**Background**
Owners of private pools want the floor, walls and waterline cleaned without vacuuming by hand. We need a corded robotic pool cleaner that drives itself round the pool under water, scrubs, and filters out the dirt it loosens. It will sell through pool dealers, about 60,000 a year.

**Goals**
- Clean pools up to 12 × 6 m and 4 m deep, with one full pass of the floor within an hour.
- Climb and scrub tiled, concrete and liner walls.
- Hold 3 litres, or 1 kg, of wet leaves and sand, and keep back grains down to 0.1 mm.
- Let the owner empty it at the poolside without tools and without turning it over. Dirt must not fall back when it stops.
- Allow the cable to be changed without opening any sealed part.

**Constraints**
- Stands in our existing caddy: at most 480 mm wide, 460 mm long and 330 mm high. At most 10 kg dry.
- Runs from our poolside supply: 24 V DC and 150 W at the robot, through an 18 m floating three-core cable, 12 mm over its foam and 7.5 mm over its inner sheath.
- Cycles of up to 2 hours. Chlorinated or salted water, and sun. Electrical parts IP68 at 4 m.
- Passes over drain covers standing 8 mm proud.
- Lifted out full of water by hand, or hauled up by its cable: 130 N each. The filter is lifted full: 50 N.
- A 12 mm test finger pushed with 20 N must not reach the pump's rotor from outside. With the filter out, nor may a child's finger of 5.6 mm.
- Factory cost at most €200 without supply and cable.
- We design, assemble and test in house. Our suppliers cover plastics and rubber processing, sheet metal, castings, machining, wire goods, foam, electronics and catalogue parts.

---

**Staying on a wall**

The wall decides the layout. In water the robot should weigh almost nothing, so I let the hull flood and keep only the electrics dry. Four foam floats of about 0.8 litre together leave roughly 0.3 kg, or 3 N. Something must still press it on. If the pump blows its water out at the top, the jet gives an estimated 3.4 N, and the suction under the floor at least 6 N more. A small share of the flow leaves at the rear and pushes upward with about 1 N. At a standstill the grip needed is (3 − 1)/9.4 = 0.21.

That is with every contact driven. Four wheels with only the rear pair driven would carry half the pressing force and need 0.43, too much for slimy tile. Tracks drive both ends and need no second transmission. I take two toothed TPU belts, 43 mm wide, on wheels 270 mm apart.

The floor pass sets the speed. 12 × 6 m divided by a 230 mm suction slot is 313 m of travel. A 110 rpm gearmotor through 4.5:1 turns the wheel at 24.4 rpm. At the belt's neutral radius of 59.5 mm that is 0.152 m/s, or 34 minutes.

Brushes with their own motor would need another motor, another sealed shaft and more wiring, and the cost aim rules that out. Instead each wheel carries a 48-tooth internal ring, and a 12-tooth pinion in it turns a brush half four times as fast. I allow 0.3 N m a brush, so two brushes take 2 × 0.3 × 4 = 2.4 N m of the 3 N m at which I rate each track. The remaining 0.6 N m gives 10 N a side, against some 2 N of net weight and a few newtons of drag.

At 3 N m the gearmotor gives 3/4.5 = 0.67 N m before losses, of its 1.5. The 16-tooth gear driving the ring carries 3/0.048 = 63 N on 6.7 mm of face. That is about 63/(6.7 × 2 × 0.3) = 16 MPa at the tooth root, and 29 MPa at the 5.5 N m peak, before stress concentration. Acetal yields at about 65 MPa, so a single peak does no harm. Fatigue governs, at 73 loads a minute on each tooth, and isn't shown: it has to be worked out for wet acetal, with the notch at the root, before release. The motor pinion's hub runs in the side frame, so its tooth force stays off the gearmotor.

**Where the dirt goes**

A bag reached from below would be simple, but means turning the robot over. So the filter is a canister that lifts out through a lid. A pump above it would block the way. A pump below it makes the stack too tall: 17 mm to the top of the chassis floor, 117 of motor, head and propeller, and 212 of canister come to 346 mm, before any lid, against 330 allowed. The canister therefore stands in front and the pump upright behind it.

Water enters the 230 × 30 mm slot, narrows to a 90 × 26 mm throat and rises into the canister past a silicone flap that shuts when the pump stops. Two nested baskets, with 150 and 60 micron mesh, share the dirt so that leaves don't blind the fine stage. The inner basket holds about 208 × 102 × 164 mm, less its inlet chimney: 3.3 litres. A housing round the canister makes the pump draw through slot and mesh and not from the open hull.

The propeller is 76 mm across with a pitch of 38. I estimate 14 m³/h, to be measured on first samples. A baffle sends about a fifth of the flow aft. A guard with 4.9 mm slots stands between canister and pump, and fourteen vanes stand in the outlet. By themselves the vanes would pass 10 mm, and a child's finger has 5.6, so three rings across them leave 4.9 mm; the rear grille's slots are as narrow. The rings leave 19 of the outlet's 23 cm² open, so the baffle's gap is 25 mm wide, to keep its share at a fifth.

**Three shafts out of a dry box**

Sealed pods at each side would mean more housings and more cable entries. One block behind the canister holds everything electric. The gearmotors are 93 mm long, so two lie end to end between mounting faces 224 mm apart. The block is a tub and cover in glass-filled PBT, closed by twelve screws over a 3 mm O-ring squeezed to 2.3 mm. At 4 m the water itself presses the cover on: 0.04 MPa × 250 × 101 mm = 1.0 kN.

Each of the three 8 mm shafts has two lip seals with grease between them, rated for 3 bar against 0.4. The tub's nose bores lie in line with the seal seats, so they centre the gearmotors' shafts.

The pump motor takes 3.8 A × 24 V = 91 W and gives 0.25 N m at 2,800 rpm, or 73 W. That leaves 18 W of heat for a two-hour cycle. Through a 4.2 mm plastic roof 82 mm across, at 0.25 W/(m K), the drop would be about 57 K. So a turned, hard-anodised aluminium head closes the tower, and the pump's own stream cools it.

The cable's foam ends in a slotted TPU sleeve at the front corner. The inner sheath turns under a saddle screwed to the chassis, and a ridged clamp squeezes it from 7.5 to 6.3 mm. It ends in a plug on the block's socket, so a new cable is fitted with the block shut.

**Sixty thousand a year**

At this volume moulds pay for themselves, and features moulded in save assembly. A thermoformed shell would be cheaper to tool but could not carry the twelve cups for the trim's screw posts. Glass-filled PP serves for the flooded structure, mostly in walls of 2.2 to 3 mm, ASA for what stands in the sun, clear polycarbonate for the lid and acetal for gears, wheels and latch. Plastics also keep the mass down. Walls carry draft, and the main ribs have 0.6 mm root radii. Besides the pump head and the circuit board, few made pieces are not moulded: flaps and mesh are die-cut, the two motor brackets stamped, pins headed and the latch spring coiled. Motors, seals, connectors and screws are bought.

The block is built and leak-tested first. It goes into the chassis, followed by filter housing, cable, front float, guard, deck and hood. The shell is screwed on from below. Brushes, side frames, gears, wheels and tracks go on from the sides, and the side covers snap over them. Canister and lid come last. Tracks and gears can be serviced from outside without opening the block.

**What the brief gets**

- Size: met. 432 mm of 480 over the side covers, 410 of 460 over the brush blades, 293 of 330 to the outlet's lip.
- Mass: met by my sum of parts, 8.9 kg of the 10 allowed. That is above the 8 kg design figure, so samples must be weighed.
- Dirt: 3.3 litres against 3, met. Carrying 1 kg: to be tested. The flap that keeps it in: to be tested.
- 0.1 mm grains: met by the mesh, missed at the canister's inlet, where a 0.35 mm gap round the spigot lets a little water past unfiltered, and at its top, where some seeps in from the hull through the windows over the catches and a 0.5 mm gap between top and deck. I left all three open so the canister drops in and opens easily; soft lips must now close them, and that ease has to be tried again.
- Emptying without tools or turning over: met. Cable change: met.
- Floor pass: 34 minutes of driving. Turns and overlap are to be tested.
- Walls: to be tested. I expect to need a grip near 0.5 at full speed, which is the weak point on algae. That is past the 0.43 I called too much for slimy tile, so the controller halves the speed as soon as its gyroscope shows a climb: a quarter of the drag leaves about 0.21 + 0.29/4 = 0.28, and a wall takes twice as long. Sand would undo that, as 1 kg weighs about 6 N under water and adds 6/9.4 = 0.64, so walls have a cycle of their own, which the manual says to begin with the filter empty; the floor cycle turns back at the wall. The owner calls up the wall cycle by switching the supply off within five seconds of a start, and on again. The client has yet to say whether a wall cycle that needs an empty filter will do.
- Waterline: not shown. Every 0.1 litre of robot that rises out of the water adds 1 N of weight, so how high it can climb has to be worked out.
- Power: 3.8 A for the pump, two tracks limited to 1 A each and about 0.2 A for the rest make 6.0 A, or 144 W once it runs. That leaves 6 W on an estimated pump torque, so it is to be measured with the outlet's rings in place. While it runs up, the pump alone would draw up to 6.1 A, and with the rest 6.3 A, or 151 W, though the tracks start after it. So it is ordered with its driver set to 5 A, which makes 5.2 A, or 125 W, and a slower start on 0.25 × 5/3.8 = 0.33 N m. It needs about 0.24 of its 0.25 N m, so there is little in hand. Should it draw its 5 A while the tracks run, the robot would take 7.2 A, or 173 W, so the controller must then cut the tracks' current.
- Two-hour cycles, chlorine, salt and sun: to be tested.
- IP68 at 4 m: to be tested on every block.
- Drain covers: met with new tracks, not shown down to their wear mark. The lowest hard edge, the side cover's, is 9 mm up, or 8.8 when the wheel bushes' play is taken up, so 0.8 mm of tread wear uses up the margin over 8 mm. Six ribs of each track have an outer end 0.8 mm lower: once the tread is level with it, the tracks are due for a change, but 8.8 − 0.8 = 8.0 mm leaves nothing for tolerances. The mark must become shallower, or the side cover's edge rise.
- Lifting at 130 N: the grip's front wall alone, 3.45 mm thick and 29.6 high, sees 130 × 210/4 over 504 mm³, or 14 MPa. The whole path, the cable's 130 N and the canister's 50 N are to be pull-tested.
- Fingers: met by size. The outlet, the rear grille and the guard where the filter was pass 4.9 mm at most, and the fingers have 12 and 5.6. The rings take 16% of the outlet's open area, which costs flow, so flow, pressing force and pump torque have to be measured with them. The 20 N push is to be tested.
- Cost: not costed; a priced parts list has to be set against the €200 before release. Three motors in all, track-driven brushes, one sealed block and moulded-in features serve it.

**Where fine sand still slips past**

The soft lips I ask for above under grains are not yet in the model that follows, and they hold up its release. To be worked out are a lip that takes up the 0.35 mm round the spigot, one for the 0.5 mm at the deck, and a cover for the windows that still lets a thumb bend the catches outward.

design.py (build123d, millimetres) builds the pieces and their assembly, and ends with product, the parts list, where each made piece names the folder of its shop programs. Its other words: bodies: what moves as one, the first standing still; joins: how the copies of a body hold; joints: a tree, each at 0 in the pose drawn; stops: copies that meet at the end of a range; couples: gears, screws, belts and cables; rolls: how it runs on the floor; springs: their two ends; cables: drawn only; order: each copy with the way it comes from, and how far; show: about six seconds of the product at work; along: threaded on before the wire is fixed; bends: pressed aside as the other moves; limbs: a latch, tab or flap that bends as part of its piece; yearly: how many are made in a year; spec: the ratings, loads, sizes and flows of such a product; drives: what moves each axis; tools: tool points with their payload. Part 1 of 4:

FILE: design.py
"""Corded, tracked pool cleaning robot: x across, the front toward -y, the floor at z = 0."""

import functools
import math
from itertools import accumulate

from build123d import *


ADD, CUT, KEEP = Mode.ADD, Mode.SUBTRACT, Mode.INTERSECT
INSIDE, OUTSIDE = -1, 1
WALL = 2.5  # of the mouldings, where no other is named
DRAFT, TAPER, SHUT_OFF = 1, 0.6, 5  # of walls; of pins, journals and their bores; of edges along which the mould's halves shut on each other
ROOT = 0.6  # radius at the roots of ribs and posts; where two walls meet it is half the wall
PLAY = 0.2  # a side, in moulded running fits

# Thread-forming screws for plastics: pilot hole, clearance hole, boss
PILOT, CLEAR, BOSS = 3.1, 4.3, 8.6  # 3.9 mm screws
WIDE_CLEAR = 4.8  # ISO 273 coarse, where the holes lie far apart
SMALL_PILOT, SMALL_CLEAR, SMALL_BOSS = 2.3, 3.3, 6.6  # 2.9 mm screws

# ---- Skin: stations round the left half, from the front middle to the rear middle ----
SKIN = 3
SEAM = 0.8
STATIONS = [  # the hem stays behind the tracks' ends, so that they meet a wall first
    # hem of the skirt, its bulge, foot of the band, head of the band, foot of the collar, head of the collar
    ((0, -195, 94), 3, (0, -176, 145), (0, -158, 176), (0, -128, 146), (0, -124, 197)),
    ((54, -194, 94), 3, (50, -172, 146), (52, -154, 177), (50, -127, 147), (50, -123, 197)),
    ((96, -193, 95), 3, (84, -166, 149), (87, -148, 179), (84, -125, 150), (82, -121, 197)),
    ((117, -192, 105), 3, (104, -161, 151), (108, -142, 180), (103, -123, 152), (100, -119, 197)),
    ((141, -187, 125), 3, (127, -155, 152), (126, -136, 180), (118, -120, 153), (114, -115, 197)),
    ((173, -171, 135), 2, (149, -144, 153), (143, -126, 180), (131, -112, 154), (127, -108, 197)),
    ((193, -126, 140), 1, (163, -110, 155), (153, -101, 179), (140, -94, 156), (135, -92, 197)),
    ((195, -58, 140), -1, (161, -55, 162), (152, -52, 180), (141, -50, 163), (136, -50, 198)),
    ((195, 10, 140), -3, (158, 10, 170), (149, 10, 185), (138, 10, 171), (134, 10, 202)),
    ((195, 76, 140), -5, (152, 78, 177), (145, 76, 191), (134, 78, 178), (131, 74, 208)),
    ((195, 114, 139), -6, (148, 118, 183), (143, 112, 195), (132, 115, 184), (129, 104, 211)),
    ((195, 137, 139), -6, (145, 142, 194), (141, 132, 202), (130, 138, 195), (127, 119, 217)),
    ((195, 153, 138), -6, (140, 157, 215), (138, 145, 218), (126, 153, 215), (124, 130, 227)),
    ((194, 166, 138), -6, (134, 164, 242), (133, 151, 241), (121, 160, 238), (119, 144, 238)),  # the fin
    ((162, 181, 131), 1, (124, 171, 260), (123, 154, 259), (115, 166, 253), (113, 160, 250)),
    ((116, 191, 104), 3, (104, 175, 269), (104, 155, 269), (100, 169, 263), (99, 163, 262)),
    ((58, 195, 98), 3, (55, 179, 275), (55, 157, 278), (55, 171, 270), (55, 164, 270)),
    ((0, 196, 98), 3, (0, 180, 277), (0, 158, 281), (0, 172, 272), (0, 164, 272)),
]
FIN = 13  # the station at which side and rear meet in an edge
LID_GAPS = [SEAM] * 3 + [1.3] * 3 + [SEAM] * 4 + [1.4] * 2 + [SEAM] * 2 + [2.3] * 4  # between band and lid, at each station
LID_FIRST, LID_LAST = 3, 11  # the stations between which the lid's arches stand on the band
LID_ARCHES = [
    # from the band up the side to the crease, then over the roof to the middle
    ((107, -137, 187), (106, -131, 195), (105, -125, 202), (104, -118, 209), (55, -123, 208), (0, -125, 208)),
    ((123, -129, 191), (118, -121, 203), (112, -114, 214), (104, -108, 223), (55, -114, 224), (0, -116, 224)),
    ((138, -118, 196), (131, -109, 213), (119, -101, 228), (104, -95, 236), (55, -101, 239), (0, -103, 240)),
    ((147, -95, 200), (139, -88, 221), (125, -81, 239), (104, -76, 247), (55, -82, 253), (0, -84, 255)),
    ((146, -50, 203), (139, -48, 227), (126, -47, 248), (104, -46, 258), (55, -52, 266), (0, -54, 268)),
    ((144, 10, 209), (138, 11, 233), (126, 12, 255), (104, 12, 265), (55, 11, 274), (0, 10, 277)),
    ((141, 77, 213), (135, 78, 237), (124, 79, 258), (104, 80, 268), (55, 80, 277), (0, 80, 280)),
    ((139, 116, 216), (134, 119, 239), (123, 121, 259), (104, 122, 269), (55, 123, 278), (0, 124, 281)),
]
BEAD_X, BEAD_Y = 101, -60
SIDE_BEAD = [(147, -89), (143, -84), (138, -75), (134, -61), (132, -44), (131, 8), (130, 70), (128, 124)]  # round the lid's side panes, as seen from above
LID_RIBS = [(-71, 150, 184), (24, 145.5, 190), (98, 142, 196)]  # y, and x and z of their feet in the lid's wall
LID_HOLES, LID_HOLE_D = [(0, BEAD_Y - 5), (0, BEAD_Y + 5)], 2.5  # they let the air out
CREASE = 4  # the point of each arch on which the lid's crease runs
GRIP_HALF = 105  # to the seams at the ends of the grip
GRIP_DEPTH, GRIP_BACK = 12, 20  # its top, and how far its inner wall hangs down
ARCH_SEAM = 243
BAND_POSTS = [(137, -121, 150), (148, -50, 159), (141, 70, 173)]  # x, y, seat
GRIP_POSTS, GRIP_ARM = [(117, -130, 150), (111.5, -144.5, 148)], 158  # and the foot of the arms to them
ARCH_POST = (72, 168.5, 260)
POST_HEIGHT = 12
SHELL_POSTS = [(141.5, -76, 140), (141.5, 18, 151)]  # x, y, where they meet the chassis; screwed from under the open floor
SHELL_PEG = (142, 150, 184)
PEG_HOLE, PEG_SLOT = 4.4, 2  # the left peg's hole is round; the right one's is longer by so much across the robot, for the scatter of both mouldings
WELL = [(120, 56, -162), (123, 73, -145), (130, 87, -129), (141, 97, -120), (158, 103, -116), (177, 105, -115), (196, 106.5, -114), (215, 108, -113)]  # z, half width, rear
DECK_Z, DECK_REAR = 196, -103
CATCH_Y, CATCH_HALF, CATCH_FOOT = -110, 17, 183
BADGE = (124, 50, 126)  # width, height and middle of the field on the apron
VENT = (132, 36, 220)  # width, height and middle of the rear window

# ---- Lid and latch ----
PUMP_Y = 102
PORT_D, PORT_RING, PORT_TOP, PORT_SLOPE, PORT_CORNER = 62, 98, 288, 8, 8
HINGE_X, HINGE_Y, HINGE_Z, HINGE_PIN, HINGE_HOLE = 70, 132, 266, 4, 3.96
KNUCKLE_D, KNUCKLE_THROAT = 7.8, 3.75  # the knuckles are open aft, and click over the pins
BUFFERS, BUFFER_D, BUFFER_STEM = [(-14, 150.6), (14, 150.6)], 8, 4  # the upright lid's edge clicks behind them
LEAF_Z, LEAF_SCREWS, LEAF_W = 264, (108, 119), 10
LUG_W, LUG_GAP = 3.5, 0.3
LID_OPEN = 90.5
LID_STOP = (20, 143.3)  # x and rear face of the two ribs against which its edge then bears
LATCH_FACE = [(-129, 214), (-119, 231), (-104, 250), (-83, 263)]  # y, z from the lever's nose to the button's top
LATCH_HALF, LATCH_GAP = 33, 1.5
LATCH_Y, LATCH_Z, LATCH_PIN, LATCH_SWING = -112, 225, 3, 5.5  # the pivot
TAB_Y, TAB_FOOT, TAB_HALF = -120, 177, 31
LATCH_SCREW = (46, -86)
LATCH_FLOOR = 231
BUTTON_SCREWS = (17, 244)  # x, z
SPRING_Y, SPRING_D, SPRING_WIRE, SPRING_FITTED, SPRING_FREE = -88, 8, 0.7, 14, 21

# ---- Track units ----
AXLE_Y, AXLE_Z = 135, 65
SIDE = 150  # the chassis' side face
FRAME_R, FRAME_OUT = 61, 164.5
FRAME_FOOT = 10  # its lower edge, clear of steps and drain covers
TRACK_IN, TRACK_OUT, COGS_END = 166, 209, 205
TRACK_R, BELT_R, RIM_R, PITCH_R = 65, 62.5, 57.5, 59.5  # over the ribs, over the belt, under it, its neutral line
BELT_Y = AXLE_Y - 0.8  # the belt is that much short at each end, and so pulls on its wheels with some 12 N a run
RIBS, BELT_TEETH, WHEEL_TEETH, TOOTH_H = 48, 88, 36, 2.5
WEAR = 0.8  # depth of the wear marks; the side covers clear a drain cover by 1
KEEL_X, KEEL_H, KEEL_ROOT, KEEL_TIP, KEEL_PLAY = 179, 5, 4.4, 3, 0.4  # the belt's guide rib, which runs in a groove of each wheel
COVER_R, COVER_IN, COVER_OUT = 56, 207, 216
OVAL = (324, 49)
MODULE, FACE, BACKLASH = 2, 8, 0.15  # the wet gears, each tooth thinned by BACKLASH
TOOTH_ROOT = 0.38 * MODULE  # radius at the roots of the outer teeth, ISO 53 profile A
MOTOR_T, TRANSFER_T, OUTPUT_T, RING_T, BRUSH_T = 12, 18, 16, 48, 12
GEAR_X, PLATE_X, WEB_X, HUB_X = 154, 162.4, 174, 196
AXLE_D, BUSH_D, POST_D = 18, 22, 10
MOTOR_Y, MOTOR_Z = 79, 83
FRAME_SCREWS = [(-112, 106), (112, 106), (-92, 27), (98, 27)]  # y, z
SOCKET_X, HUB_D = 158, 17.6  # the pegs' ends; the motor pinion's journal
RAIL = (164, 16, 44, 198)  # length, height, distance from the axles' line and outer face of the track rails
HOOK_Y, HOOK_OUT, HOOK_W, HOOK_T, BARB = 66, 46.4, 12, 2, 0.7

# ---- Brushes ----
# The blades, of 50 Shore A, are bent as they pass the floor. Every second row is long: it reaches into joints and hollows, and has 2 to wear.
# The rows between only just touch, so that the brushes take no more than 1 N off the tracks under water
BRUSH_Z, SWEEPS = 41, (0.4, 2)
BRUSH_Y = AXLE_Y + math.sqrt((MODULE * (RING_T - BRUSH_T) / 2) ** 2 - (AXLE_Z - BRUSH_Z) ** 2)
BRUSH_IN, BRUSH_OUT = 7, 143
CORE_R, STRETCH = 20.5, 0.5  # the sleeves are moulded that much smaller
BLADE_ROWS, BLADE_L, BLADE_PITCH, BLADE_T, BLADE_FLARE = 16, 35, 57, 1.5, 4
BRUSH_TURNS = (82, 35)
BRUSH_HOLES, BRUSH_HOLE_D = [(0, 30), (0, 89)], 4  # through sleeve and core, which floods and drains by them
JOURNAL_D, HEX, PIVOT_D = 14, 10, 10
SUPPORT_W, SUPPORT_SCREWS = 9, (154, 166)

# ---- Chassis ----
HULL = 3
FLOOR_Z, HULL_Y = 14, 175
SLOT = (230, 30, -54)  # width, length and middle of the suction opening
THROAT = (90, 26, 30)  # width, length and x of the way into the canister
HOUSING_SCREWS = [(s * x, y) for x, y in ((90, -83), (100, -10)) for s in (-1, 1)]
HOUSING_WALL, HOUSING_RIM, REAR_RAKE, BAY_HALF, BAY_REAR = 2.2, 206, 2.4, 96.8, 145.6
SCUPPERS = [(-30, 80), (30, 80)]  # open holes by which the hull floods and drains
DRAIN_Y, DRAIN_D, DRAINS, DRAIN_PEG_Y, DRAIN_PEGS = 20, 14, (25, 50, 75), 5, (20, 50, 80)
DRAIN_FLAP = (76, 34, 5, 0, -4)  # width, length, corner and middle
BLOCK_FEET = [(x, y) for x in (-70, 70) for y in (62, 96)]
FOOT_Z = 33
SPRUE = (0, -14)  # a dimple in the floor
SLEEVE_X, SLEEVE_Y, SLEEVE_FOOT, SLEEVE_TOP, SLEEVE_D = -139, -168, 114, 173, 22
SLEEVE_SLOTS, SLEEVE_BORE, SLEEVE_PLUG = (127, 142, 155), 12.8, 8
CABLE_D, TAIL_D = 12, 7.5  # over the floating cable's foam, which ends in the sleeve, and over its inner sheath
ELBOW_SCREWS, ELBOW_SEAT, ELBOW_SOCKET = [(-122, -158), (-143, -148)], 109.5, 1.5
TAB_COLLAR, TAB_WASHER = 7, (12, 1)  # ISO 7093 M4
CLAMP_AT, CLAMP_L, CLAMP_BORE, CLAMP_SCREW = (-127, -117, 101), 14, 6.3, 9.5

# ---- Motor block and pump ----
BLOCK_W, BLOCK_FRONT, BLOCK_REAR = 242, 50, 143  # inside, at the flange
BLOCK_Y, BLOCK_L = (BLOCK_FRONT + BLOCK_REAR) / 2, BLOCK_REAR - BLOCK_FRONT
BLOCK, BLOCK_R, FLANGE = 3, 8, 15  # wall, inside corner, flange
TUB_FLOOR, TUB_STEP, TROUGH_REAR, FLANGE_Z, BOX_TOP, TOWER_R = 50, 100, 108, 112, 135, 38
CORD, GROOVE_W, GROOVE_H, GROOVE_OUT = 3, 4, 2.3, 4  # O-ring and its groove
COVER_FLANGE = 3.5
FLANGE_SCREWS = [(x, BLOCK_Y + s * (BLOCK_L / 2 + 10.5)) for x in (-108, -36, 36, 108) for s in (-1, 1)] + [(s * (BLOCK_W / 2 + 10.5), y) for s in (-1, 1) for y in (60, 120)]
SEAL_D, SEAL_OD, SEAL_W, SEAL_X = 8, 22, 6, 135  # 8 x 22 x 6 in a DIN 3760 seat; two on each shaft, with grease between them
SEAT_DEPTH = 2 * SEAL_W + 0.3
MOTOR_X, SHAFT_L, FLAT_L, MOTOR_PILOT, MOTOR_NOSE, MOTOR_PCD = 112, 34, 11, 16, 8, 28  # face of a 36 mm planetary gearmotor
GEARBOX_D, GEARBOX_L, CAN_D, CAN_LENGTH, ENCODER_L = 36, 33, 35.6, 50, 10
NOSE_PAD, CRADLE_X = (114, 21.6), 38  # face and width of the pads that take the gearmotors' noses; the ribs under their tails
BRACKET_T, BRACKET_W, BRACKET_DROP, BRACKET_FOOT, BRACKET_TOP = 1.5, 55, 22, 38, 17
MOTOR_SCREWS, MOTOR_HOLE, BRACKET_HOLE = [(s * MOTOR_PCD / 2, 0) for s in (-1, 1)], 3.2, MOTOR_PILOT + 0.1
BRACKET_SCREW = (30, 22.5)  # behind the motor's face, beside its axis
PUMP_Z, PUMP_D, PUMP_L, PUMP_PCD, PUMP_PILOT, PUMP_NOSE, PUMP_FLANGE = 180, 56, 76, 66, 21.95, 3, 3  # the pilot is 22 e7
HEAD_D, HEAD_T, HEAD_SPIGOT, HEAD_STEP, HEAD_NOSE, HEAD_H = 73, 4, 46.6, 6.5, 32, 16  # the pump's head, from the motor's face up
HEAD_EDGE, HEAD_LEAD = 0.5, 1  # chamfers; the seals' lead-in
HEAD_RING, HEAD_CORD, HEAD_GROOVE = 53, 2.5, (3.4, 1.9)  # its O-ring, and the groove for that in the cover
TOWER_TOP, TOWER_ROOF = PUMP_Z + HEAD_T, 4.2
PROP_D, PROP_FOOT, PROP_TOP, PROP_SHAFT, PROP_PITCH = 76, 203, 221, 6, 38
PROP_EASE = 0.8  # by which the blades' backs thin toward the leading and the trailing edge
BOARD_AT, BOARD_SIZE, BOARD_T = (83, 97, 116), (72, 82), 1.6
BOARD_HOLES = [(x, y) for x in (-31, 31) for y in (-36, 36)]
PLUGS = {"left": -23, "supply": -6, "pump": 7, "right": 23}  # y of the sockets along the board's inner edge
LIGHT, LIGHT_D = (-21, -35), 5  # on the board
DOME_BORE, DOME_H, DOME_WALL, DOME_SEAT = 11.6, 22, 1.8, 4
INLET_AT, INLET_THREAD, INLET_COUPLING, PLUG_TURN = (-108, 76), 16, 18, 233  # the cable's socket: M16 x 1.5 in the cover, M18 x 1 for the plug's ring
PLUG_RISE, PLUG_TAIL = 28, 27
GUARD_Y, GUARD_T, GUARD_SLOTS = 41.3, 3, (25, 4.9, 6.9)  # number, width and pitch: no child's finger passes
LEGS = [(x, y) for x in (-74, 74) for y in (72, 126)]
LEG_FOOT, GUIDE_Z, HOOD_TOP, HOOD_FRONT, HOOD_REAR, HOOD_HALF = 150, 215, 240, 42, 150, 116
CROWN_TOP, SADDLE_REAR = 252, 96  # the level top of canister and hood, close under the lid
AIR_HOLE, AIR_X = 2, 92  # they let the air out from under that top, so that the robot sinks
SPOUT_HALF, SPOUT_Z, SPOUT_END, GRILLE_Y, GRILLE_T = 68, 198, 180.6, 173, 3
BAFFLE_Y, BAFFLE_GAP = 144.5, 25  # a fifth of the flow leaves aft; the rest goes up, and presses the tracks on
FLOOD_HOLES = [(x, y) for x in (-106, 106) for y in (60, 130)]  # in the deck, under the hood's outer pockets
HOOD_SCREWS = [(x, y) for x in (-86, 86) for y in (56, 136)]
# With the filled PP at 1.13 g/cm3, the four floats leave 0.3 kg of weight in water, midway between the axles, and bring the lift above the centre of mass.
# On a wall the top jet and the suction under the floor press the tracks on, and the rear jet lifts.
FLOAT, FLOAT_TOP = (40, 86, 32), 206
FRONT_FLOAT, FRONT_FLOAT_Y, FRONT_PEGS = (204, 68, 21), -136, [(x, -155) for x in (-55, 55)]
REAR_FLOAT, REAR_FLOAT_Y = (214, 23, 70), 160
REAR_PEGS = [(x, REAR_FLOAT_Y) for x in (-50, 50)]
FLOAT_PEG, FLOAT_PEG_L, FLOAT_CORE, FOAM_BITE = 10, 18, 5.6, 0.6

# ---- Canister ----
CAN_Y, CAN_W, CAN_L, CAN_R = -31, 232, 126, 22  # the fine basket, at its rim
CAN_FOOT, CAN_RIM, CAN_WALL, CAN_DRAFT, NEST = 40, 212, 2, 3.5, 5
CAN_SEAT, CAN_SKIRT = 202, 6  # the foot of the top's skirt, and how far it stands out
WINDOW_Z, WINDOW_H, MESH_T, MESH_R = 122, 115, 0.3, 2
LONG_PANES, SHORT_PANES = (4, 41, 44.5), (2, 35, 38.5)  # number, width, pitch
CHIMNEY_Z, FLAP_T, PEG_D, PEG_L, FLAP_HOLE = 96, 1, 3.2, 3, 3
FLAP_PEGS, FLAP_ROOT = [(THROAT[2] + x, SLOT[2] - 14) for x in (-30, 0, 30)], SLOT[2] - 11
INLET_FLAP = (THROAT[0] + 6, THROAT[1] + 11.5, 6, THROAT[2], SLOT[2] - 1)
INLET_FLAP_T = 1.5  # of 60 Shore A
HANDLE_HALF, HANDLE_Y, HANDLE_TOP, HANDLE_SEAT = 64, -8, 260, 224
HANDLE_POST = (54.5, HANDLE_Y)
THUMB_FLUTES = [-19 + 3 * k for k in range(6)]  # y of the flutes in the top's skirt


# ---- Features that many pieces share ----
def rounded(width, length, radius, x=0, y=0):
    with BuildSketch() as outline:
        with Locations((x, y)):
            RectangleRounded(width, length, radius)
    return outline.sketch


def polygon(points, radius=0):
    clockwise = sum(Vector(a).cross(Vector(b)).Z for a, b in zip(points, [*points[1:], points[0]])) < 0
    with BuildSketch() as outline:
        with BuildLine():
            Polyline(*(points[::-1] if clockwise else points), close=True)
        make_face()
        if radius:
            fillet(outline.vertices(), radius)
    return outline.sketch


def stadium(length, radius, x=0, y=0):
    with BuildSketch() as outline:
        with Locations((x, y)):
            SlotCenterToCenter(length, 2 * radius)
    return outline.sketch


def drafted(outline, start, end, draft=DRAFT, on=Plane.XY):
    """The outline, true to size at start, extruded along the plane's normal to end; it narrows by the draft."""
    face, height = outline.face(), abs(end - start)
    if draft < 0:
        return drafted(Face(face.outer_wire().offset_2d(lean(height, -draft), Kind.INTERSECTION)), end, start, -draft, on)
    face = face if face.normal_at().Z > 0 else -face
    solid = Solid.extrude_taper(face, (0, 0, height), draft) if draft else Solid.extrude(face, (0, 0, height))
    return on.offset(start) * (solid if end > start else solid.mirror(Plane.XY))


def pad(outline, start, end, draft=DRAFT, on=Plane.XY, mode=ADD):
    add(drafted(outline, start, end, draft, on), mode=mode)


def pegs(spots, d, start, end, draft=DRAFT, on=Plane.XY):
    """Round pegs of diameter d at start, narrowing toward end."""
    tip = d / 2 - abs(end - start) * math.tan(math.radians(draft))
    places = [Plane(on.from_local_coords((x, y, start)), on.x_dir, on.z_dir * math.copysign(1, end - start)) for x, y, *_ in spots]
    return [Solid.make_cone(d / 2, tip, abs(end - start), p) if draft else Solid.make_cylinder(d / 2, abs(end - start), p) for p in places]


def boss(spots, d, start, end, draft=DRAFT, on=Plane.XY):
    add(pegs(spots, d, start, end, draft, on))


def bore(spots, d, start, end, draft=0, on=Plane.XY):
    add(pegs(spots, d, start, end, draft, on), mode=CUT)


def lead_in(spots, d, mouth, way, on=Plane.XY, size=0.4):
    bore(spots, d + 2 * size, mouth, mouth + way * size, 45, on)


def pilot_pins(spots, d, mouth, end, on=Plane.XY):
    """The core pins of pilot holes, of diameter d at half their depth."""
    return pegs(spots, d + lean(abs(end - mouth), TAPER), mouth, end, TAPER, on)


def pilot(spots, d, mouth, end, on=Plane.XY):
    add(pilot_pins(spots, d, mouth, end, on), mode=CUT)
    lead_in(spots, d, mouth, math.copysign(1, end - mouth), on, 0.5)


def sharp(part, way):
    """The sharp edges of a part: its INSIDE or its OUTSIDE corners."""
    sides = {}
    for face in part.faces():
        for edge in face.edges():
            sides.setdefault(edge, []).append(face)
    return ShapeList(e for e, (a, *b) in sides.items() if b and way * a.normal_at(e @ 0.5).cross(b[0].normal_at(e @ 0.5)).dot(e % 0.5) > 0.4)


def level(edges, *heights, axis=Axis.Z):
    """Those of the edges that lie flat at one of these heights along the axis."""
    return ShapeList(e for e in edges if any(all(abs((e @ t).dot(axis.direction) - h) < 0.01 for t in (0, 0.3, 1)) for h in heights))


def cove(part, edge, radius, steps=12):
    """The radius in an inside corner between free-form walls, as a strip that runs out at both ends."""
    walls, sections = [face for face in part.faces() if edge in face.edges()], []
    for k in range(steps + 1):
        at, (r, sunk_by) = edge @ (k / steps), (radius, 0) if 0 < k < steps else (radius / 4, radius / 3)
        a, b = (wall.normal_at(at) for wall in walls)
        out = (a + b).normalized()
        middle = at + (a + b) * (r - 0.1) / (1 + a.dot(b)) - out * sunk_by
        toe, heel, back = middle - a * r, middle - b * r, at - out * radius
        sections.append(Wire([Edge.make_three_point_arc(toe, middle - out * r, heel), Edge.make_line(heel, back), Edge.make_line(back, toe)]))
    return Solid.make_loft(sections)


def block(x0, x1, y0, y1, z0, z1):
    return Solid.make_box(x1 - x0, y1 - y0, z1 - z0, Plane((x0, y0, z0)))


def turned(profile, at=(0, 0), mode=ADD):
    """A profile of (radius, z), revolved about an upright axis."""
    revolve(Plane.XZ.shift_origin((at[0], 0, 0)).offset(-at[1]) * polygon(profile), Axis((*at, 0), (0, 0, 1)), mode=mode)


def both(spots):
    return [(s * x, *rest) for x, *rest in spots for s in (-1, 1)]


def symmetric(half):
    """An outline from its right half."""
    return [*half, *[(-x, y) for x, y in half[::-1] if x]]


def lean(height, draft=DRAFT):
    return height * math.tan(math.radians(draft))


CENTRE = [(0, 0)]
ALONG_Y = Plane((0, 0, 0), (-1, 0, 0), (0, 1, 0))  # sketches as seen from the rear


# ---- Free-form skin ----
def flipped(p):
    return Vector(-p.X, p.Y, p.Z)


def slope(a, b, c):
    """The way of a curve at b, between its neighbours; at an end, one of them is None."""
    if a is None or c is None:
        return ((c or b) - (a or b)).normalized()
    return ((b - a).normalized() * (c - b).length + (c - b).normalized() * (b - a).length).normalized()


def normals(rows, k, i, mirrored):
    """The outward normals of a net of points at row k, point i, from the spans before and after it along the row."""
    row, ghost = rows[k], lambda j: flipped(rows[k][j]) if j in mirrored else None
    before = row[i - 1] if i else ghost(1)
    after = row[i + 1] if i + 1 < len(row) else ghost(-2)
    across = slope(rows[k - 1][i] if k else None, rows[k][i], rows[k + 1][i] if k + 1 < len(rows) else None)
    return [slope(a, row[i], c).cross(across).normalized() for a, c in ((before, after), (before or row[i], None), (None, after or row[i])) if (a or c) is not None and (a or c) != row[i]]


def mitre(a, b):
    """The step that lies one unit under both of two faces."""
    return (a + b) / max(1 + a.dot(b), 0.5)


def sunk(rows, depth, fold=None, mirrored=(1, -2)):
    """The net of points, moved inward by depth; along the rows it folds at the point of that number."""
    def step(k, i):
        smooth, *sides = normals(rows, k, i, mirrored)
        return mitre(*sides) if i == fold else smooth
    return [[p - step(k, i) * depth for i, p in enumerate(row)] for k, row in enumerate(rows)]


def spline(points, pace):
    return Edge.make_spline(points, parameters=list(accumulate(pace, initial=0)), scale=False)


def paces(rows):
    return [sum((row[i + 1] - row[i]).length for row in rows) / len(rows) for i in range(len(rows[0]) - 1)]


def ring(half, pace, fold):
    """A closed curve through the stations of both sides, with a corner at the fold."""
    front, rear = half[:fold + 1], half[fold:]
    return Wire([spline([flipped(p) for p in front[:0:-1]] + front, pace[:fold][::-1] + pace[:fold]),
                 spline(rear + [flipped(p) for p in rear[-2::-1]], pace[fold:] + pace[fold:][::-1])])


def sheet(curves):
    return Shell.make_loft(curves, ruled=len(curves) == 2).faces()


def sewn(faces):
    solid = Solid(Shell(faces)).fix()
    return solid if solid.volume > 0 else Solid(solid.wrapped.Reversed())


def hoop(strips, pace, fold):
    """A closed wall: each strip of rings is one smooth face, and the last strip is joined to the first."""
    strips = [[ring(r, pace, fold) for r in strip] for strip in strips]
    gaps = [[a[-1], b[0]] for a, b in zip(strips, strips[1:] + strips[:1]) if (a[-1].center() - b[0].center()).length > 1e-6]
    return sewn([f for strip in strips + gaps for f in sheet(strip)])


def filled(strips, pace, fold):
    """All that the strips of rings enclose, for trimming what stands inside them."""
    caps = [ring([Vector(p.X / 2, p.Y / 2, z) for p in r], pace, fold) for r, z in ((strips[0][0], 0), (strips[-1][-1], 330))]
    strips = [[ring(r, pace, fold) for r in strip] for strip in strips]
    return sewn([f for strip in [[caps[0], strips[0][0]], *strips, [strips[-1][-1], caps[1]]] for f in sheet(strip)] + [Face(c) for c in caps])


HEM, BULGE, BAND_FOOT, BAND_HEAD, COLLAR_FOOT, COLLAR_HEAD = ([v if k == 1 else Vector(v) for v in column] for k, column in enumerate(zip(*STATIONS)))
PACE = paces([HEM, BAND_FOOT, BAND_HEAD])


def bulged(foot, head, bulges):
    """Three rings from foot to head, the middle one standing out by the bulges."""
    middle = [(a + b) / 2 for a, b in zip(foot, head)]
    out = [m - s for m, s in zip(middle, sunk([foot, middle, head], 1)[1])]
    return [foot, [m + n * b for m, n, b in zip(middle, out, bulges)], head]


def shell_strips(depth):
    """Skirt, ledge and collar, at that depth under the shell's face."""
    strips = [bulged(HEM, BAND_FOOT, BULGE), [BAND_FOOT, COLLAR_FOOT], [COLLAR_FOOT, COLLAR_HEAD]]
    steps = [sunk(strip, 1, FIN if k == 0 else None) for k, strip in enumerate(strips)]
    steps = [[[p - q for p, q in zip(a, b)] for a, b in zip(strip, step)] for strip, step in zip(strips, steps)]
    for lower, upper in zip(steps, steps[1:]):
        lower[-1] = upper[0] = [mitre(a.normalized(), b.normalized()) for a, b in zip(lower[-1], upper[0])]
    return [[[p - n * depth for p, n in zip(row, out)] for row, out in zip(strip, step)] for strip, step in zip(strips, steps)]


def blended(strips, radius):
    """Two strips of rings, drawn back from the corner in which they meet, and a rounded one between them."""
    (*first, corner), (_, *second) = strips
    arcs = []
    for before, at, after in zip(first[-1], corner, second[0]):
        a, b = (before - at).normalized(), (after - at).normalized()
        half_turn = math.radians(180 - a.get_angle(b)) / 2
        back = radius * max(1, math.tan(half_turn))
        arcs.append((at + a * back, at + (a + b).normalized() * back * math.tan(half_turn / 2), at + b * back))
    start, middle, end = map(list, zip(*arcs))
    return [[*first, start], [start, middle, end], [end, *second]]


def band_strip(depth):
    """The band at that depth; its lower edge follows the shell's ledge."""
    ways = [(b - a).normalized() for a, b in zip(BAND_FOOT, BAND_HEAD)]
    inward = [(b - a).normalized() for a, b in zip(BAND_FOOT, COLLAR_FOOT)]
    foot = [p + w * SEAM for p, w in zip(BAND_FOOT, ways)]
    rows = bulged(foot, [p - w * gap for p, w, gap in zip(BAND_HEAD, ways, LID_GAPS)], [0.6] * len(foot))
    under = sunk(rows, 1)
    lifted = [w * max(0, v.dot(w) / v.dot(q - p)) for p, q, w, v in zip(rows[0], under[0], ways, inward)]
    under[0] = [q + up for q, up in zip(under[0], lifted)]
    return [[p + (q - p) * depth for p, q in zip(a, b)] for a, b in zip(rows, under)]


@functools.cache
def within_shell():
    return filled(shell_strips(SKIN / 2), PACE, FIN)


@functools.cache
def within_band():
    return filled([band_strip(WALL / 2)], PACE, FIN)


@functools.cache
def whole_band():
    return hoop([band_strip(0), band_strip(WALL)[::-1]], PACE, FIN)


def well(grown):
    """The hollow in which the hand takes the grip."""
    rows = [(z - grown * max(0, 1 - k / 3), half + grown * min(1, 0.3 + k / 3), rear + grown * min(1, 0.3 + k / 3)) for k, (z, half, rear) in enumerate(WELL)]
    return Solid.make_loft([(Pos(0, 0, z) * rounded(2 * half, rear + 260, 14 + grown, 0, (rear - 260) / 2)).wire() for z, half, rear in rows])


def vent(end=210):
    """The window in the rear wall."""
    width, height, z = VENT
    return drafted(polygon(symmetric([(width / 2 - 12, z - height / 2), (width / 2, z + height / 2)]), 5), 176, end, 0, ALONG_Y)


def hook_way():
    """The way in for the latch's hook."""
    return drafted(rounded(2 * CATCH_HALF, 12, 2, 0, CATCH_Y - 6 - lean(DECK_Z - SKIN - CATCH_FOOT, SHUT_OFF)), CATCH_FOOT, DECK_Z + 5, -SHUT_OFF)


def make_shell():
    seats = both([*BAND_POSTS, *GRIP_POSTS, ARCH_POST])
    (skirt, *recess), (*under, collar) = shell_strips(0), shell_strips(SKIN)
    outer, inner = [skirt, *blended(recess, SKIN / 2)], [*blended(under, SKIN / 2), collar]
    peg_x, peg_y, peg_z = SHELL_PEG
    slot = lambda d: stadium(PEG_SLOT, d / 2, -peg_x, peg_y)
    with BuildPart() as fittings:
        add(well(SKIN))
        split(bisect_by=Plane.XY.offset(DECK_Z), keep=Keep.BOTTOM)
        for x, y, z in seats:  # cups for the band's posts
            boss([(x, y)], SMALL_BOSS + 4.6, z - WALL, z + 18, -DRAFT)
        for x, y, z in [*both(SHELL_POSTS), SHELL_PEG]:
            boss([(x, y)], BOSS - 0.6, z, z + 40, -DRAFT)
        pad(slot(BOSS - 0.6), peg_z, peg_z + 40, -DRAFT)
        add(within_shell(), mode=KEEP)
    with BuildPart() as shell:
        add(hoop(outer + [strip[::-1] for strip in inner[::-1]], PACE, FIN))
        add(fittings.part)
        pad(rounded(150, 13, 3, 0, DECK_REAR - 6.5), DECK_Z - 0.3, DECK_Z - SKIN, 0)
        add(well(0), mode=CUT)
        add(hook_way(), mode=CUT)
        for x, y, z in seats:
            bore([(x, y)], SMALL_BOSS + 0.4, z, z + 22, -DRAFT)
            bore([(x, y)], SMALL_CLEAR, z - 2 * WALL, z + 1)
        for x, y, z in both(SHELL_POSTS):
            pilot([(x, y)], PILOT, z, z + 15)
        bore([SHELL_PEG], PEG_HOLE, peg_z, peg_z + 13, TAPER)
        lead_in([SHELL_PEG], PEG_HOLE, peg_z, 1)
        pad(slot(PEG_HOLE), peg_z, peg_z + 12, TAPER, mode=CUT)
        pad(slot(PEG_HOLE + 0.8), peg_z, peg_z + 0.4, 45, mode=CUT)
        add(vent(), mode=CUT)
        pad(Pos(SLEEVE_X, SLEEVE_Y) * polygon([(12.5, 12.5), (-6.5, 12.5), (-24, -14), (-24, -50), (6, -50)], 11), 100, 152, -DRAFT, mode=CUT)  # notch for the cable sleeve
        roots = sharp(shell.part, INSIDE).filter_by(lambda e: e.length > 25 and not e.is_closed and (e @ 0.5).Y < DECK_REAR)
        add([cove(shell.part, e, SKIN / 2) for e in roots.filter_by_position(Axis.Z, 0, WELL[4][0]) + level(roots, DECK_Z - SKIN)])  # under the hand well and the deck
        add(badge_field(), mode=CUT)
    return shell.part


def badge_field():
    """The slightly sunk field on the apron, under the hand well."""
    width, height, z = BADGE
    with BuildPart() as field:
        pad(polygon(symmetric([(width / 2 - 8, z - height / 2), (width / 2, z + height / 2)]), 20), -220, -170, 0, ALONG_Y)
        add(filled(shell_strips(0.4), PACE, FIN), mode=CUT)
    return field.part


def band_posts(posts):
    """Screw posts under the band, each tied to it by a web."""
    with BuildPart() as ties:
        for x, y, z in posts:
            out, top = Vector(x, min(y + 90, 0) * 2.5, 0).normalized(), min(BAND_HEAD, key=lambda p: abs(p.Y - y)).Z - 1.2
            with BuildSketch(Plane((x, y, 0), out, (0, 0, 1)).offset(top)):
                Rectangle(24, 1.8, align=(Align.MIN, Align.CENTER))
            extrude(amount=z + 9 - top, taper=0.5)
            boss([(x, y)], SMALL_BOSS + lean(top - z - POST_HEIGHT), top, z, 0.5)
            bore([(x, y)], 3.2, top, z + POST_HEIGHT + WALL, DRAFT)
        add(within_band(), mode=KEEP)
    return ties.part


def grip_seam(aside):
    """The seam between grip and band as seen from the front; it leans by the draft."""
    return [(GRIP_HALF + aside - lean(z - 165, TAPER), z) for z in (140, ARCH_SEAM - SEAM / 2)]


def make_left_band():
    with BuildPart() as band:
        add(whole_band())
        pad(polygon([*grip_seam(SEAM / 2), (200, ARCH_SEAM - SEAM / 2), (200, 140)]), -200, 200, 0, Plane.XZ, KEEP)
        add(band_posts(BAND_POSTS))
        for x, y, z in BAND_POSTS:
            pilot([(x, y)], SMALL_PILOT, z, z + POST_HEIGHT + 0.5)
    return band.part


def make_right_band():
    with BuildPart() as band:
        add(mirror(make_left_band(), Plane.YZ, mode=Mode.PRIVATE))
    return band.part


def make_rear_arch():
    with BuildPart() as posts:
        boss(both([ARCH_POST]), SMALL_BOSS - 0.3, ARCH_POST[2], 285, -0.5)
        add(within_band(), mode=KEEP)
    with BuildPart() as arch:
        add(whole_band())
        add(block(-200, 200, 100, 200, ARCH_SEAM + SEAM / 2, 300), mode=KEEP)
        add(posts.part)
        pilot(both([ARCH_POST]), SMALL_PILOT, ARCH_POST[2], ARCH_POST[2] + POST_HEIGHT)
    return arch.part


def make_grip():
    """A bar of inverted U-section across the hand well, closed at its ends."""
    (x, y, z), (front_x, front_y, front_z) = GRIP_POSTS
    strip, arm, top, low_top = band_strip(0), GRIP_ARM, z + 26, front_z + POST_HEIGHT + 2
    outer, inner = [], []
    for i, way in [(3, -1), (2, -1), (1, -1), (0, 1), (1, 1), (2, 1), (3, 1)]:
        foot, head = strip[0][i], strip[2][i]
        back, thick, rake = head.Y + GRIP_DEPTH, SKIN * 1.15, (head.Y - foot.Y) / (head.Z - foot.Z)
        at = Plane.YZ.offset(way * (foot.X + head.X) / 2)
        outer.append(at * polygon([(foot.Y, foot.Z), (head.Y, head.Z), (back, head.Z - 3), (back + 2, head.Z - GRIP_BACK), (foot.Y + 2 * thick, foot.Z)]))
        inner.append(at * polygon([(foot.Y + thick - rake * 4, foot.Z - 4), (head.Y + thick - rake * 3.2, head.Z - 3.2), (back - WALL, head.Z - 2.6 - WALL), (back + 3.6 - WALL, foot.Z - 4)]))
    with BuildPart() as hollow:
        loft(inner)
        fillet(hollow.edges().sort_by(SortBy.LENGTH)[-4:].sort_by(Axis.Z)[-2:], WALL / 2)
        pad(rounded(2 * (GRIP_HALF - SEAM / 2 - SKIN), 100, 1, 0, -150), 135, 185, TAPER, mode=KEEP)
    with BuildPart() as grip:
        loft(outer)
        pad(polygon(symmetric(grip_seam(-SEAM / 2))), 100, 200, 0, Plane.XZ, KEEP)
        add(hollow.part, mode=CUT)
        for s in (-1, 1):  # arms to the posts behind the side bands
            pad(polygon([(s * (GRIP_HALF - 2), y - 6.6), (s * x, y - 2.8), (s * x, y + 2), (s * (GRIP_HALF - 2), y - 1.8)]), arm, top, TAPER)
            for end in (arm - 3.4, low_top):
                pad(rounded(front_x - GRIP_HALF + 2, 4.4, 0.3, s * (front_x + GRIP_HALF - 2) / 2, front_y), arm, end, TAPER)
        for post, head in zip(GRIP_POSTS, (top, low_top)):
            for end in (post[2], head):
                boss(both([post]), SMALL_BOSS + 0.2, arm, end, TAPER)
            pilot(both([post]), SMALL_PILOT, post[2], post[2] + POST_HEIGHT)
        bore(both(GRIP_POSTS[:1]), 3, top, z + POST_HEIGHT + 2, DRAFT)
    return grip.part


# ---- Lid ----
def lid_net(depth):
    rows = [[BAND_HEAD[LID_FIRST + k] + (0, 0, 0.1 * k), *map(Vector, arch)] for k, arch in enumerate(LID_ARCHES)]
    rows.append([BAND_HEAD[LID_LAST] + (0, 0, 0.6), BAND_HEAD[LID_LAST + 1] + (0, -2.5, 0.5), *BAND_HEAD[LID_LAST + 2:]])
    pace = PACE[LID_FIRST:LID_LAST]
    rows = sunk(rows, -depth, CREASE, (-2,))
    rows[-1] = [p - (0, lean(depth, 3), 0) for p in rows[-1]]  # draft on the rear edge
    ribs = [spline(list(column), pace) for column in zip(*rows)]
    stops = [start + step * share for start, step in zip(accumulate(pace, initial=0), pace) for share in (0, 0.5)] + [sum(pace)]
    return [[Vector(rib.geom_adaptor().Value(stop)) for rib in ribs] for stop in stops]


def arches(rows):
    pace, side = paces(lid_net(0)), CREASE + 1
    return [Wire([spline(r[:side], pace[:CREASE]), spline(r[CREASE:] + [flipped(p) for p in r[-2:CREASE - 1:-1]], pace[CREASE:] + pace[CREASE:][::-1]),
                  spline([flipped(p) for p in r[:side]][::-1], pace[:CREASE][::-1])]) for r in rows]


def lid_wall(outer, inner):
    """The lid between two depths: two lofts through the arches, closed round the edge."""
    skins = [Shell.make_loft(arches(lid_net(depth))) for depth in (outer, inner)]
    rims = [[e for e in skin.edges() if sum(e in f.edges() for f in skin.faces()) == 1] for skin in skins]
    edge = [Face.make_surface_from_curves(a, min(rims[1], key=lambda b: (a.center() - b.center()).length)) for a in rims[0]]
    return sewn([*skins[0].faces(), *skins[1].faces(), *edge])


def up_to_lid(solids, wall):
    """What lies of these solids under the middle of the lid's wall."""
    return [min(s.cut(wall).solids(), key=lambda part: part.center().Z) for s in solids]


def cowl(r):
    """The port's collar: round in front, drawn out to two corners at the rear."""
    corner = r - PORT_D / 2 + PORT_CORNER
    with BuildSketch() as outline:
        with BuildLine():
            ThreePointArc((-r, PUMP_Y), (0, PUMP_Y - r), (r, PUMP_Y))
            FilletPolyline((r, PUMP_Y), (r, PUMP_Y + r), (-r, PUMP_Y + r), (-r, PUMP_Y), radius=corner)
        make_face()
    return outline.sketch


def make_lid():
    middle = lid_wall(1.2, 1.8)
    port, top = [(0, PUMP_Y)], LATCH_FACE[-1]
    hinge_screws = both([(HINGE_X, y) for y in LEAF_SCREWS])
    cheek = LATCH_HALF + LATCH_GAP
    with BuildPart() as collar:
        pad(cowl(PORT_D / 2 + WALL + 1.5), 274, 300, 2)
        split(bisect_by=Plane((0, PUMP_Y, PORT_TOP), z_dir=(0, -math.sin(math.radians(PORT_SLOPE)), math.cos(math.radians(PORT_SLOPE)))), keep=Keep.BOTTOM)
    with BuildPart() as bead:
        turned([(PORT_RING / 2 - 2.6, 268), (PORT_RING / 2 + 0.4, 268), (PORT_RING / 2 - 0.4, 283), (PORT_RING / 2 - 2, 283)], port[0])
    with BuildPart() as frame:  # the raised frame round the latch
        pad(rounded(2 * (cheek + WALL), 70, 16, 0, top[0] + 6.5 - 35), 205, 275, 0.5)
        crown = [(y + 0.5, z + 0.5) for y, z in LATCH_FACE]
        pad(polygon([*crown, (top[0] + 10, top[1] + 1), (top[0] + 10, top[1] - 9), (-100, 238), (-113, 222), (-123, 207.2), (-127, 209)]), -50, 50, 0, Plane.YZ, KEEP)
    with BuildPart() as lines:  # beads beside the creases and across the roof
        for s in (-1, 1):
            add(block(s * BEAD_X - 1, s * BEAD_X + 1, -108, 146, 215, 290))
        with BuildSketch(Plane.XY.offset(215)):
            with BuildLine():
                ThreePointArc((-BEAD_X, BEAD_Y + 12), (0, BEAD_Y), (BEAD_X, BEAD_Y + 12))
            trace(line_width=1.4)
        extrude(amount=75)
        for s in (-1, 1):
            with BuildSketch(Plane.XY.offset(190)):
                with BuildLine():
                    Spline(*[(s * x, y) for x, y in SIDE_BEAD])
                trace(line_width=1.2)
            extrude(amount=65)
        add(lid_wall(-0.7, 1), mode=KEEP)
    with BuildPart() as ribs:  # they stiffen its lower edges
        for y, x, z in LID_RIBS:
            for s in (-1, 1):
                with BuildPart(mode=ADD):
                    pad(polygon([(s * x, z), (s * (x - 4), z + 18), (s * (x - 4.6), z + 18), (s * (x - 4.3), z)]), y - 2, y + 2, 0, ALONG_Y)
                    pad(rounded(20, 1.8, 0.3, -s * x, y), z + 18, z, TAPER, mode=KEEP)
    with BuildPart() as lid:
        add(lid_wall(0, SKIN))
        add(lines.part)
        add(ribs.part)
        add([max(ring_.part.cut(middle).solids(), key=lambda part: part.center().Z) for ring_ in (collar, bead)])
        add(frame.part)
        add(up_to_lid(pegs(hinge_screws, SMALL_BOSS, LEAF_Z, 290, -0.5) + pegs(both([LATCH_SCREW]), SMALL_BOSS, LATCH_FLOOR + WALL, 270, -0.5), middle))
        bore(port, PORT_D + 1, 270, 302, 1.5)
        pad(cowl(PORT_D / 2 + 1), 281.3, 302, -DRAFT, mode=CUT)
        fillet([e for e in sharp(lid.part, INSIDE) if PORT_D / 2 < math.dist(port[0], tuple(e @ 0.5)[:2]) < PORT_RING / 2 - 3], ROOT)  # both roots of the collar
        bore(LID_HOLES, LID_HOLE_D, 255, 275)
        pad(rounded(2 * cheek + 1, 70, 14, 0, top[0] + 4.5 - 35), 200, 280, 0.5, mode=CUT)
        pilot(hinge_screws, SMALL_PILOT + 0.1, LEAF_Z, LEAF_Z + 9)
        pilot(both([LATCH_SCREW]), SMALL_PILOT + 0.1, LATCH_FLOOR + WALL, LATCH_FLOOR + WALL + 12)
    return lid.part


def keyhole(grown=0):
    """The knuckle's bore, its throat and its flared mouth, as seen along the pin."""
    half = KNUCKLE_THROAT / 2 + grown
    with BuildSketch() as outline:
        Circle(HINGE_PIN / 2 + 0.15 + grown)
        add(polygon([(0, -half), (1.8, -half), (6, -half - 1), (6, half + 1), (1.8, half), (0, half)]))
    return outline.sketch


def make_hinge_leaf():
    """A channel with a knuckle, about the hinge's axis, which runs along x. The upper jaw springs; the lid's loads bear on the lower one."""
    screws, seat = [(0, y - HINGE_Y) for y in LEAF_SCREWS], LEAF_Z - HINGE_Z
    with BuildPart() as leaf:
        pad(rounded(LEAF_W, 31, 1, 0, -14), seat, seat - 7, TAPER)
        pad(polygon([(-30, seat), (-30, seat - WALL), (-20, seat - 7), (-3, seat - 7), (2, seat - 1), (2, seat)]), -LEAF_W, LEAF_W, 0, Plane.YZ, KEEP)
        pad(rounded(6.2, 40, 1, 0, -14), seat - WALL, seat - 8, -TAPER, mode=CUT)
        boss(CENTRE, KNUCKLE_D, -LEAF_W / 2, LEAF_W / 2, 0, Plane.YZ)
        pad(polygon([(-4.6, seat), (3.6, seat), (3.5, 0), (-3.8, 0.8)]), -LEAF_W / 2, LEAF_W / 2, 0, Plane.YZ)
        pad(polygon([(0, seat), (0, seat - WALL), (3.5, seat - WALL), (3.6, seat)]), -LEAF_W / 2, LEAF_W / 2, 0, Plane.YZ)
        pad(keyhole(), -LEAF_W, LEAF_W, 0, Plane.YZ, CUT)
        bore(screws, SMALL_CLEAR, seat + 1, seat - 4)
    return leaf.part


def pin_profile(d, length):
    """A headed pin; a knurl near the head holds it in the plastic."""
    r, head = d / 2 + 0.02, 0.8 * d
    return [(0, -length), (r - 0.4, -length), (r, 0.8 - length), (r, 0), (head, 0), (head, 0.25 * d), (head - 0.4, 0.35 * d), (0, 0.35 * d)]


HINGE_PROFILE, LATCH_PROFILE = pin_profile(HINGE_PIN, LEAF_W + 2 * (LUG_W + LUG_GAP) + 1.4), pin_profile(LATCH_PIN, 62)
LATCH_HEAD = 29.2  # x under the latch pin's head


def make_hinge_pin():
    with BuildPart() as pin:
        turned(HINGE_PROFILE)
    return pin.part


def make_latch_pin():
    with BuildPart() as pin:
        turned(LATCH_PROFILE)
    return pin.part


def latch_strip(first, last, outer, inner):
    """A strip along the latch's face between two shares of its length and two depths."""
    face = Edge.make_spline([(y, z) for y, z in LATCH_FACE])
    under = lambda t, depth: face @ t + (face % t).rotate(Axis.Z, -90) * depth
    shares = [first + (last - first) * k / 4 for k in range(5)]
    return [[under(t, depth) for t in shares] for depth in (outer, inner)]


def latch_outline(first, last, outer, inner):
    front, back = latch_strip(first, last, outer, inner)
    with BuildSketch() as outline:
        with BuildLine():
            Spline(*front)
            Line(front[-1], back[-1])
            Spline(*back[::-1])
            Line(back[0], front[0])
        make_face()
    return outline.sketch


BUTTON_FROM = 0.29  # the share of the latch's face that is the lever's own nose
BUTTON_SEAT = -97  # y of the pads to which the button is screwed


def make_button():
    x, z = BUTTON_SCREWS
    spots, top, low = [(-x, z), (x, z)], LATCH_FACE[-1][1], latch_strip(0, BUTTON_FROM, 0, WALL)[0][-1].Y - 0.1
    with BuildPart() as posts:
        boss(spots, SMALL_BOSS - 0.6, BUTTON_SEAT, -125, -0.5, ALONG_Y)
        pad(latch_outline(0.1, 1, 1, 22), -40, 40, 0, Plane.YZ, KEEP)
    with BuildPart() as button:
        pad(latch_outline(BUTTON_FROM + 0.01, 0.985, 0, WALL), -40, 40, 0, Plane.YZ)
        with BuildSketch(mode=Mode.PRIVATE) as front:
            Polygon(*symmetric([(LATCH_HALF, low), (LATCH_HALF, top + 0.3)]), align=None)
            fillet(front.vertices().group_by(Axis.Y)[-1], 16)
        pad(front.sketch, -78, -122, TAPER, ALONG_Y, KEEP)
        add(posts.part)
        pilot(spots, SMALL_PILOT, BUTTON_SEAT, BUTTON_SEAT - 8.2, ALONG_Y)
    return button.part

def make_latch_lever():
    x, z = BUTTON_SCREWS
    spots, nose = [(-x, z), (x, z)], LATCH_FACE[0]
    shelf, under = LATCH_FLOOR + WALL + SPRING_FITTED, DECK_Z - SKIN - 0.3
    face, back = latch_strip(0, BUTTON_FROM, 0, WALL)
    front, rear = latch_strip(BUTTON_FROM + 0.032, 0.8, WALL + 0.3, 2 * WALL + 0.3)
    section = [(TAB_Y, TAB_FOOT), (TAB_Y - 0.5, 204), *face, *front, *rear[::-1], *back[-2:0:-1], (nose[0] + 3.2, nose[1] + 0.3), (TAB_Y + 2, 205), (TAB_Y + WALL, TAB_FOOT)]
    behind = polygon([(nose[0] + 1.5, nose[1]), *latch_strip(0.1, 0.2, 1.2, 2)[0][::4], *latch_strip(0.3, 0.8, 4, 5)[0], (-70, 256), (-70, 200), (TAB_Y + 1, 200), (TAB_Y + 1, 205)])
    with BuildPart() as ribs:
        for s in (-1, 1):  # cheeks for the pivot
            pad(rounded(WALL, 17, 1, s * 27.5, LATCH_Z - 0.5), LATCH_Y + 5, -130, -0.5, ALONG_Y)
        pad(rounded(SPRING_D + 4, 2.2, 0.5, 0, shelf + 1.1), SPRING_Y + 5, -110, -0.5, ALONG_Y)  # the spring's seat
        for s in (-1, 1):
            pad(rounded(1.8, 4.6, 0.3, s * 3.6, shelf + 3.3), SPRING_Y + 3, -110, -TAPER, ALONG_Y)
        boss(spots, SMALL_BOSS + 3.4, BUTTON_SEAT + 2, -118, -1, ALONG_Y)
        pad(behind, -40, 40, 0, Plane.YZ, KEEP)
    with BuildPart() as lever:
        pad(polygon([tuple(p)[:2] for p in section]), -40, 40, 0, Plane.YZ)
        fillet(sharp(lever.part, INSIDE), WALL / 2)
        half = LATCH_HALF - 0.2
        outline = [(TAB_HALF - 1, TAB_FOOT), (TAB_HALF - 2, 203), (half, 213), (half, 240), (half - 7, 262)]
        pad(polygon(symmetric(outline), 6), -85, -132, 0.5, ALONG_Y, KEEP)
        add(ribs.part)
        hook = [(TAB_Y + 1, under), (CATCH_Y + 2, under - 0.1), (CATCH_Y + 2, under - 1), (CATCH_Y - 1.5, under - 3.6), (TAB_Y + 1, under - 3.8)]
        with BuildPart(mode=ADD):
            pad(polygon(hook), -20, 20, 0, Plane.YZ)
            pad(rounded(2 * CATCH_HALF - 4, 20, 1, 0, under), TAB_Y, CATCH_Y + 4, 1, ALONG_Y, KEEP)
        fillet(sharp(lever.part, INSIDE).filter_by(Axis.X).filter_by_position(Axis.Z, under - 4, under + 1), ROOT)
        bore(spots, SMALL_BOSS - 0.2, BUTTON_SEAT, -125, -1, ALONG_Y)
        bore(spots, SMALL_CLEAR, BUTTON_SEAT - 1, BUTTON_SEAT + 4, on=ALONG_Y)
        bore([(LATCH_Y, LATCH_Z)], LATCH_PIN + 0.3, -40, 40, on=Plane.YZ)
    return lever.part


def make_latch_body():
    x, y = LATCH_SCREW
    with BuildPart() as body:
        pad(rounded(2 * x + 10, 20, 5, 0, y), LATCH_FLOOR, LATCH_FLOOR + WALL, 0)
        pad(rounded(2 * x - 8, 2.2, 0.4, 0, y + 8.6), LATCH_FLOOR, LATCH_FLOOR - 5.5)
        for s in (-1, 1):  # arms to the pivot
            with BuildPart(mode=ADD):
                arm = [(y - 2, LATCH_FLOOR + 1), (-100, LATCH_FLOOR + 1), (LATCH_Y - 2, LATCH_Z + 3.6), (LATCH_Y - 4, LATCH_Z), (TAB_Y + 2.08, 204), (TAB_Y + 2.1, 202), (LATCH_Y - 2.5, 202), (LATCH_Y + 4, LATCH_Z - 3), (y - 10, LATCH_FLOOR - 4)]
                pad(polygon(arm), s * 20, s * 28, 0, Plane.YZ)
                pad(rounded(3.4, 80, 1, s * 24, y), LATCH_FLOOR + 1, 200, 0.5, mode=KEEP)
        boss([(0, SPRING_Y)], SPRING_D - 2 * SPRING_WIRE - 0.6, LATCH_FLOOR + WALL, LATCH_FLOOR + WALL + SPRING_FITTED - 2.55)
        bore([(0, SPRING_Y)], 2.8, LATCH_FLOOR, LATCH_FLOOR + 9, DRAFT)
        bore(both([LATCH_SCREW]), SMALL_CLEAR, LATCH_FLOOR - 1, LATCH_FLOOR + 4)
        bore([(LATCH_Y, LATCH_Z)], LATCH_PIN - 0.04, -40, 40, on=Plane.YZ)
    return body.part


def make_latch_spring():
    with BuildPart() as spring:
        boss(CENTRE, SPRING_D, 0, SPRING_FITTED, 0)
        bore(CENTRE, SPRING_D - 2 * SPRING_WIRE, 0, SPRING_FITTED)
    return spring.part


# ---- Track units: round pieces are built about z, with z = 0 on the chassis' middle plane ----
def apart(a, b):
    return MODULE * (a + b) / 2


TRANSFER = (AXLE_Y - apart(RING_T, -OUTPUT_T), AXLE_Z)  # it drives the rear wheel, and the track the front one
AXLES = [(-AXLE_Y, AXLE_Z), (AXLE_Y, AXLE_Z)]
BRUSHES = [(-BRUSH_Y, BRUSH_Z), (BRUSH_Y, BRUSH_Z)]
PLATE_POSTS = [(y, AXLE_Z + s * 20) for y in (-70, 48) for s in (-1, 1)]


def teeth(count, tip=1.0, root=1.25, thin=BACKLASH, radius=TOOTH_ROOT):
    """The outline of an involute gear of 20 degrees, with a tooth on +x."""
    pitch = MODULE * count / 2
    base, top, foot = pitch * math.cos(math.radians(20)), pitch + tip * MODULE, pitch - root * MODULE
    involute = lambda r: math.tan(a := math.acos(min(base / r, 1))) - a
    half = lambda r: (math.pi * MODULE / 2 - thin) / (2 * pitch) + involute(pitch) - involute(r)
    start = max(base, foot)
    with BuildSketch() as outline:
        with BuildLine():
            for k in range(count):
                at = lambda r, side, n=k: (r * math.cos(t := 2 * math.pi * n / count + side * half(r)), r * math.sin(t))
                for side in (-1, 1):
                    ThreePointArc(at(start, side), at((start + top) / 2, side), at(top, side))
                    if foot < start:
                        Line(at(foot, side), at(start, side))
                Line(at(top, -1), at(top, 1))
                Line(at(foot, 1), at(foot, -1, k + 1))
        make_face()
        if radius:
            fillet(outline.vertices().filter_by(lambda v: math.hypot(v.X, v.Y) < foot + 0.01), radius)
    return outline.sketch


def on_belt(s):
    """The place s along the belt's neutral line, from above the rear axle forward; its x points outward."""
    bend, run = math.pi * PITCH_R, 2 * BELT_Y
    laps, s = divmod(s, run + bend)
    here = Pos(BELT_Y - s, 0) * Rot(0, 0, 90) if s < run else Pos(-BELT_Y, 0) * Rot(0, 0, 90 + math.degrees((s - run) / PITCH_R))
    return Rot(0, 0, 180 * laps) * here


def make_track():
    """An endless belt with cross ribs outside, and teeth and a guide rib inside. It is moulded in its running shape and not as a round ring"""
    lap = 4 * BELT_Y + 2 * math.pi * PITCH_R
    rib = [(BELT_R - 1, -2.6), (TRACK_R, -1.3), (TRACK_R, 1.3), (BELT_R - 1, 2.6)]
    tooth = [(RIM_R + 0.6, -2.6), (RIM_R + 0.6, 2.6), (RIM_R - TOOTH_H, 1.4), (RIM_R - TOOTH_H, -1.4)]
    with BuildPart() as keel:
        pad(stadium(2 * BELT_Y, RIM_R + 0.6), KEEL_X - KEEL_ROOT / 2, KEEL_X + KEEL_ROOT / 2, 0)
        pad(stadium(2 * BELT_Y, RIM_R - KEEL_H), KEEL_X - KEEL_TIP / 2, KEEL_X + KEEL_TIP / 2, 0, mode=CUT)
        for s in (-1, 1):  # its flanks
            loft([Pos(0, 0, KEEL_X + s * w / 2) * stadium(2 * BELT_Y, r) for w, r in ((KEEL_TIP, RIM_R - KEEL_H), (KEEL_ROOT, RIM_R))], ruled=True, mode=CUT)
    with BuildPart() as track:
        with BuildSketch(Plane.XY.offset(TRACK_IN)):
            SlotCenterToCenter(2 * BELT_Y, 2 * BELT_R)
            with Locations([on_belt((k + 0.3) * lap / RIBS) for k in range(RIBS)]):
                add(polygon(rib))
            SlotCenterToCenter(2 * BELT_Y, 2 * RIM_R, mode=CUT)
        extrude(amount=TRACK_OUT - TRACK_IN)
        with BuildPart(mode=KEEP) as crown:  # the tread is eased toward both edges
            with BuildSketch(Plane.XY.offset(TRACK_IN)):
                SlotCenterToCenter(2 * BELT_Y, 2 * (TRACK_R + 1))
            extrude(amount=TRACK_OUT - TRACK_IN)
            chamfer(crown.faces().filter_by(Plane.XY).edges(), 3.3)
        with Locations([on_belt(k * lap / BELT_TEETH) for k in range(BELT_TEETH)]):
            pad(polygon(tooth), KEEL_X, COGS_END, 0)
        with Locations([on_belt((k + 0.3) * lap / RIBS) for k in range(0, RIBS, 8)]):  # wear marks, at the outer ends of six ribs
            pad(polygon([(TRACK_R - WEAR, -3), (TRACK_R + 1, -3), (TRACK_R + 1, 3), (TRACK_R - WEAR, 3)]), TRACK_OUT - 8, TRACK_OUT + 1, 0, mode=CUT)
        add(keel.part)
    return track.part


GROOVE_R = RIM_R - KEEL_H - 0.3


def wheel_groove():
    """The section of the groove for the belt's guide rib."""
    flank = [(GROOVE_R, KEEL_TIP / 2 + KEEL_PLAY), (RIM_R, KEEL_ROOT / 2 + KEEL_PLAY)]
    return [*[(r, KEEL_X + half) for r, half in flank], *[(r, KEEL_X - half) for r, half in flank[::-1]]]
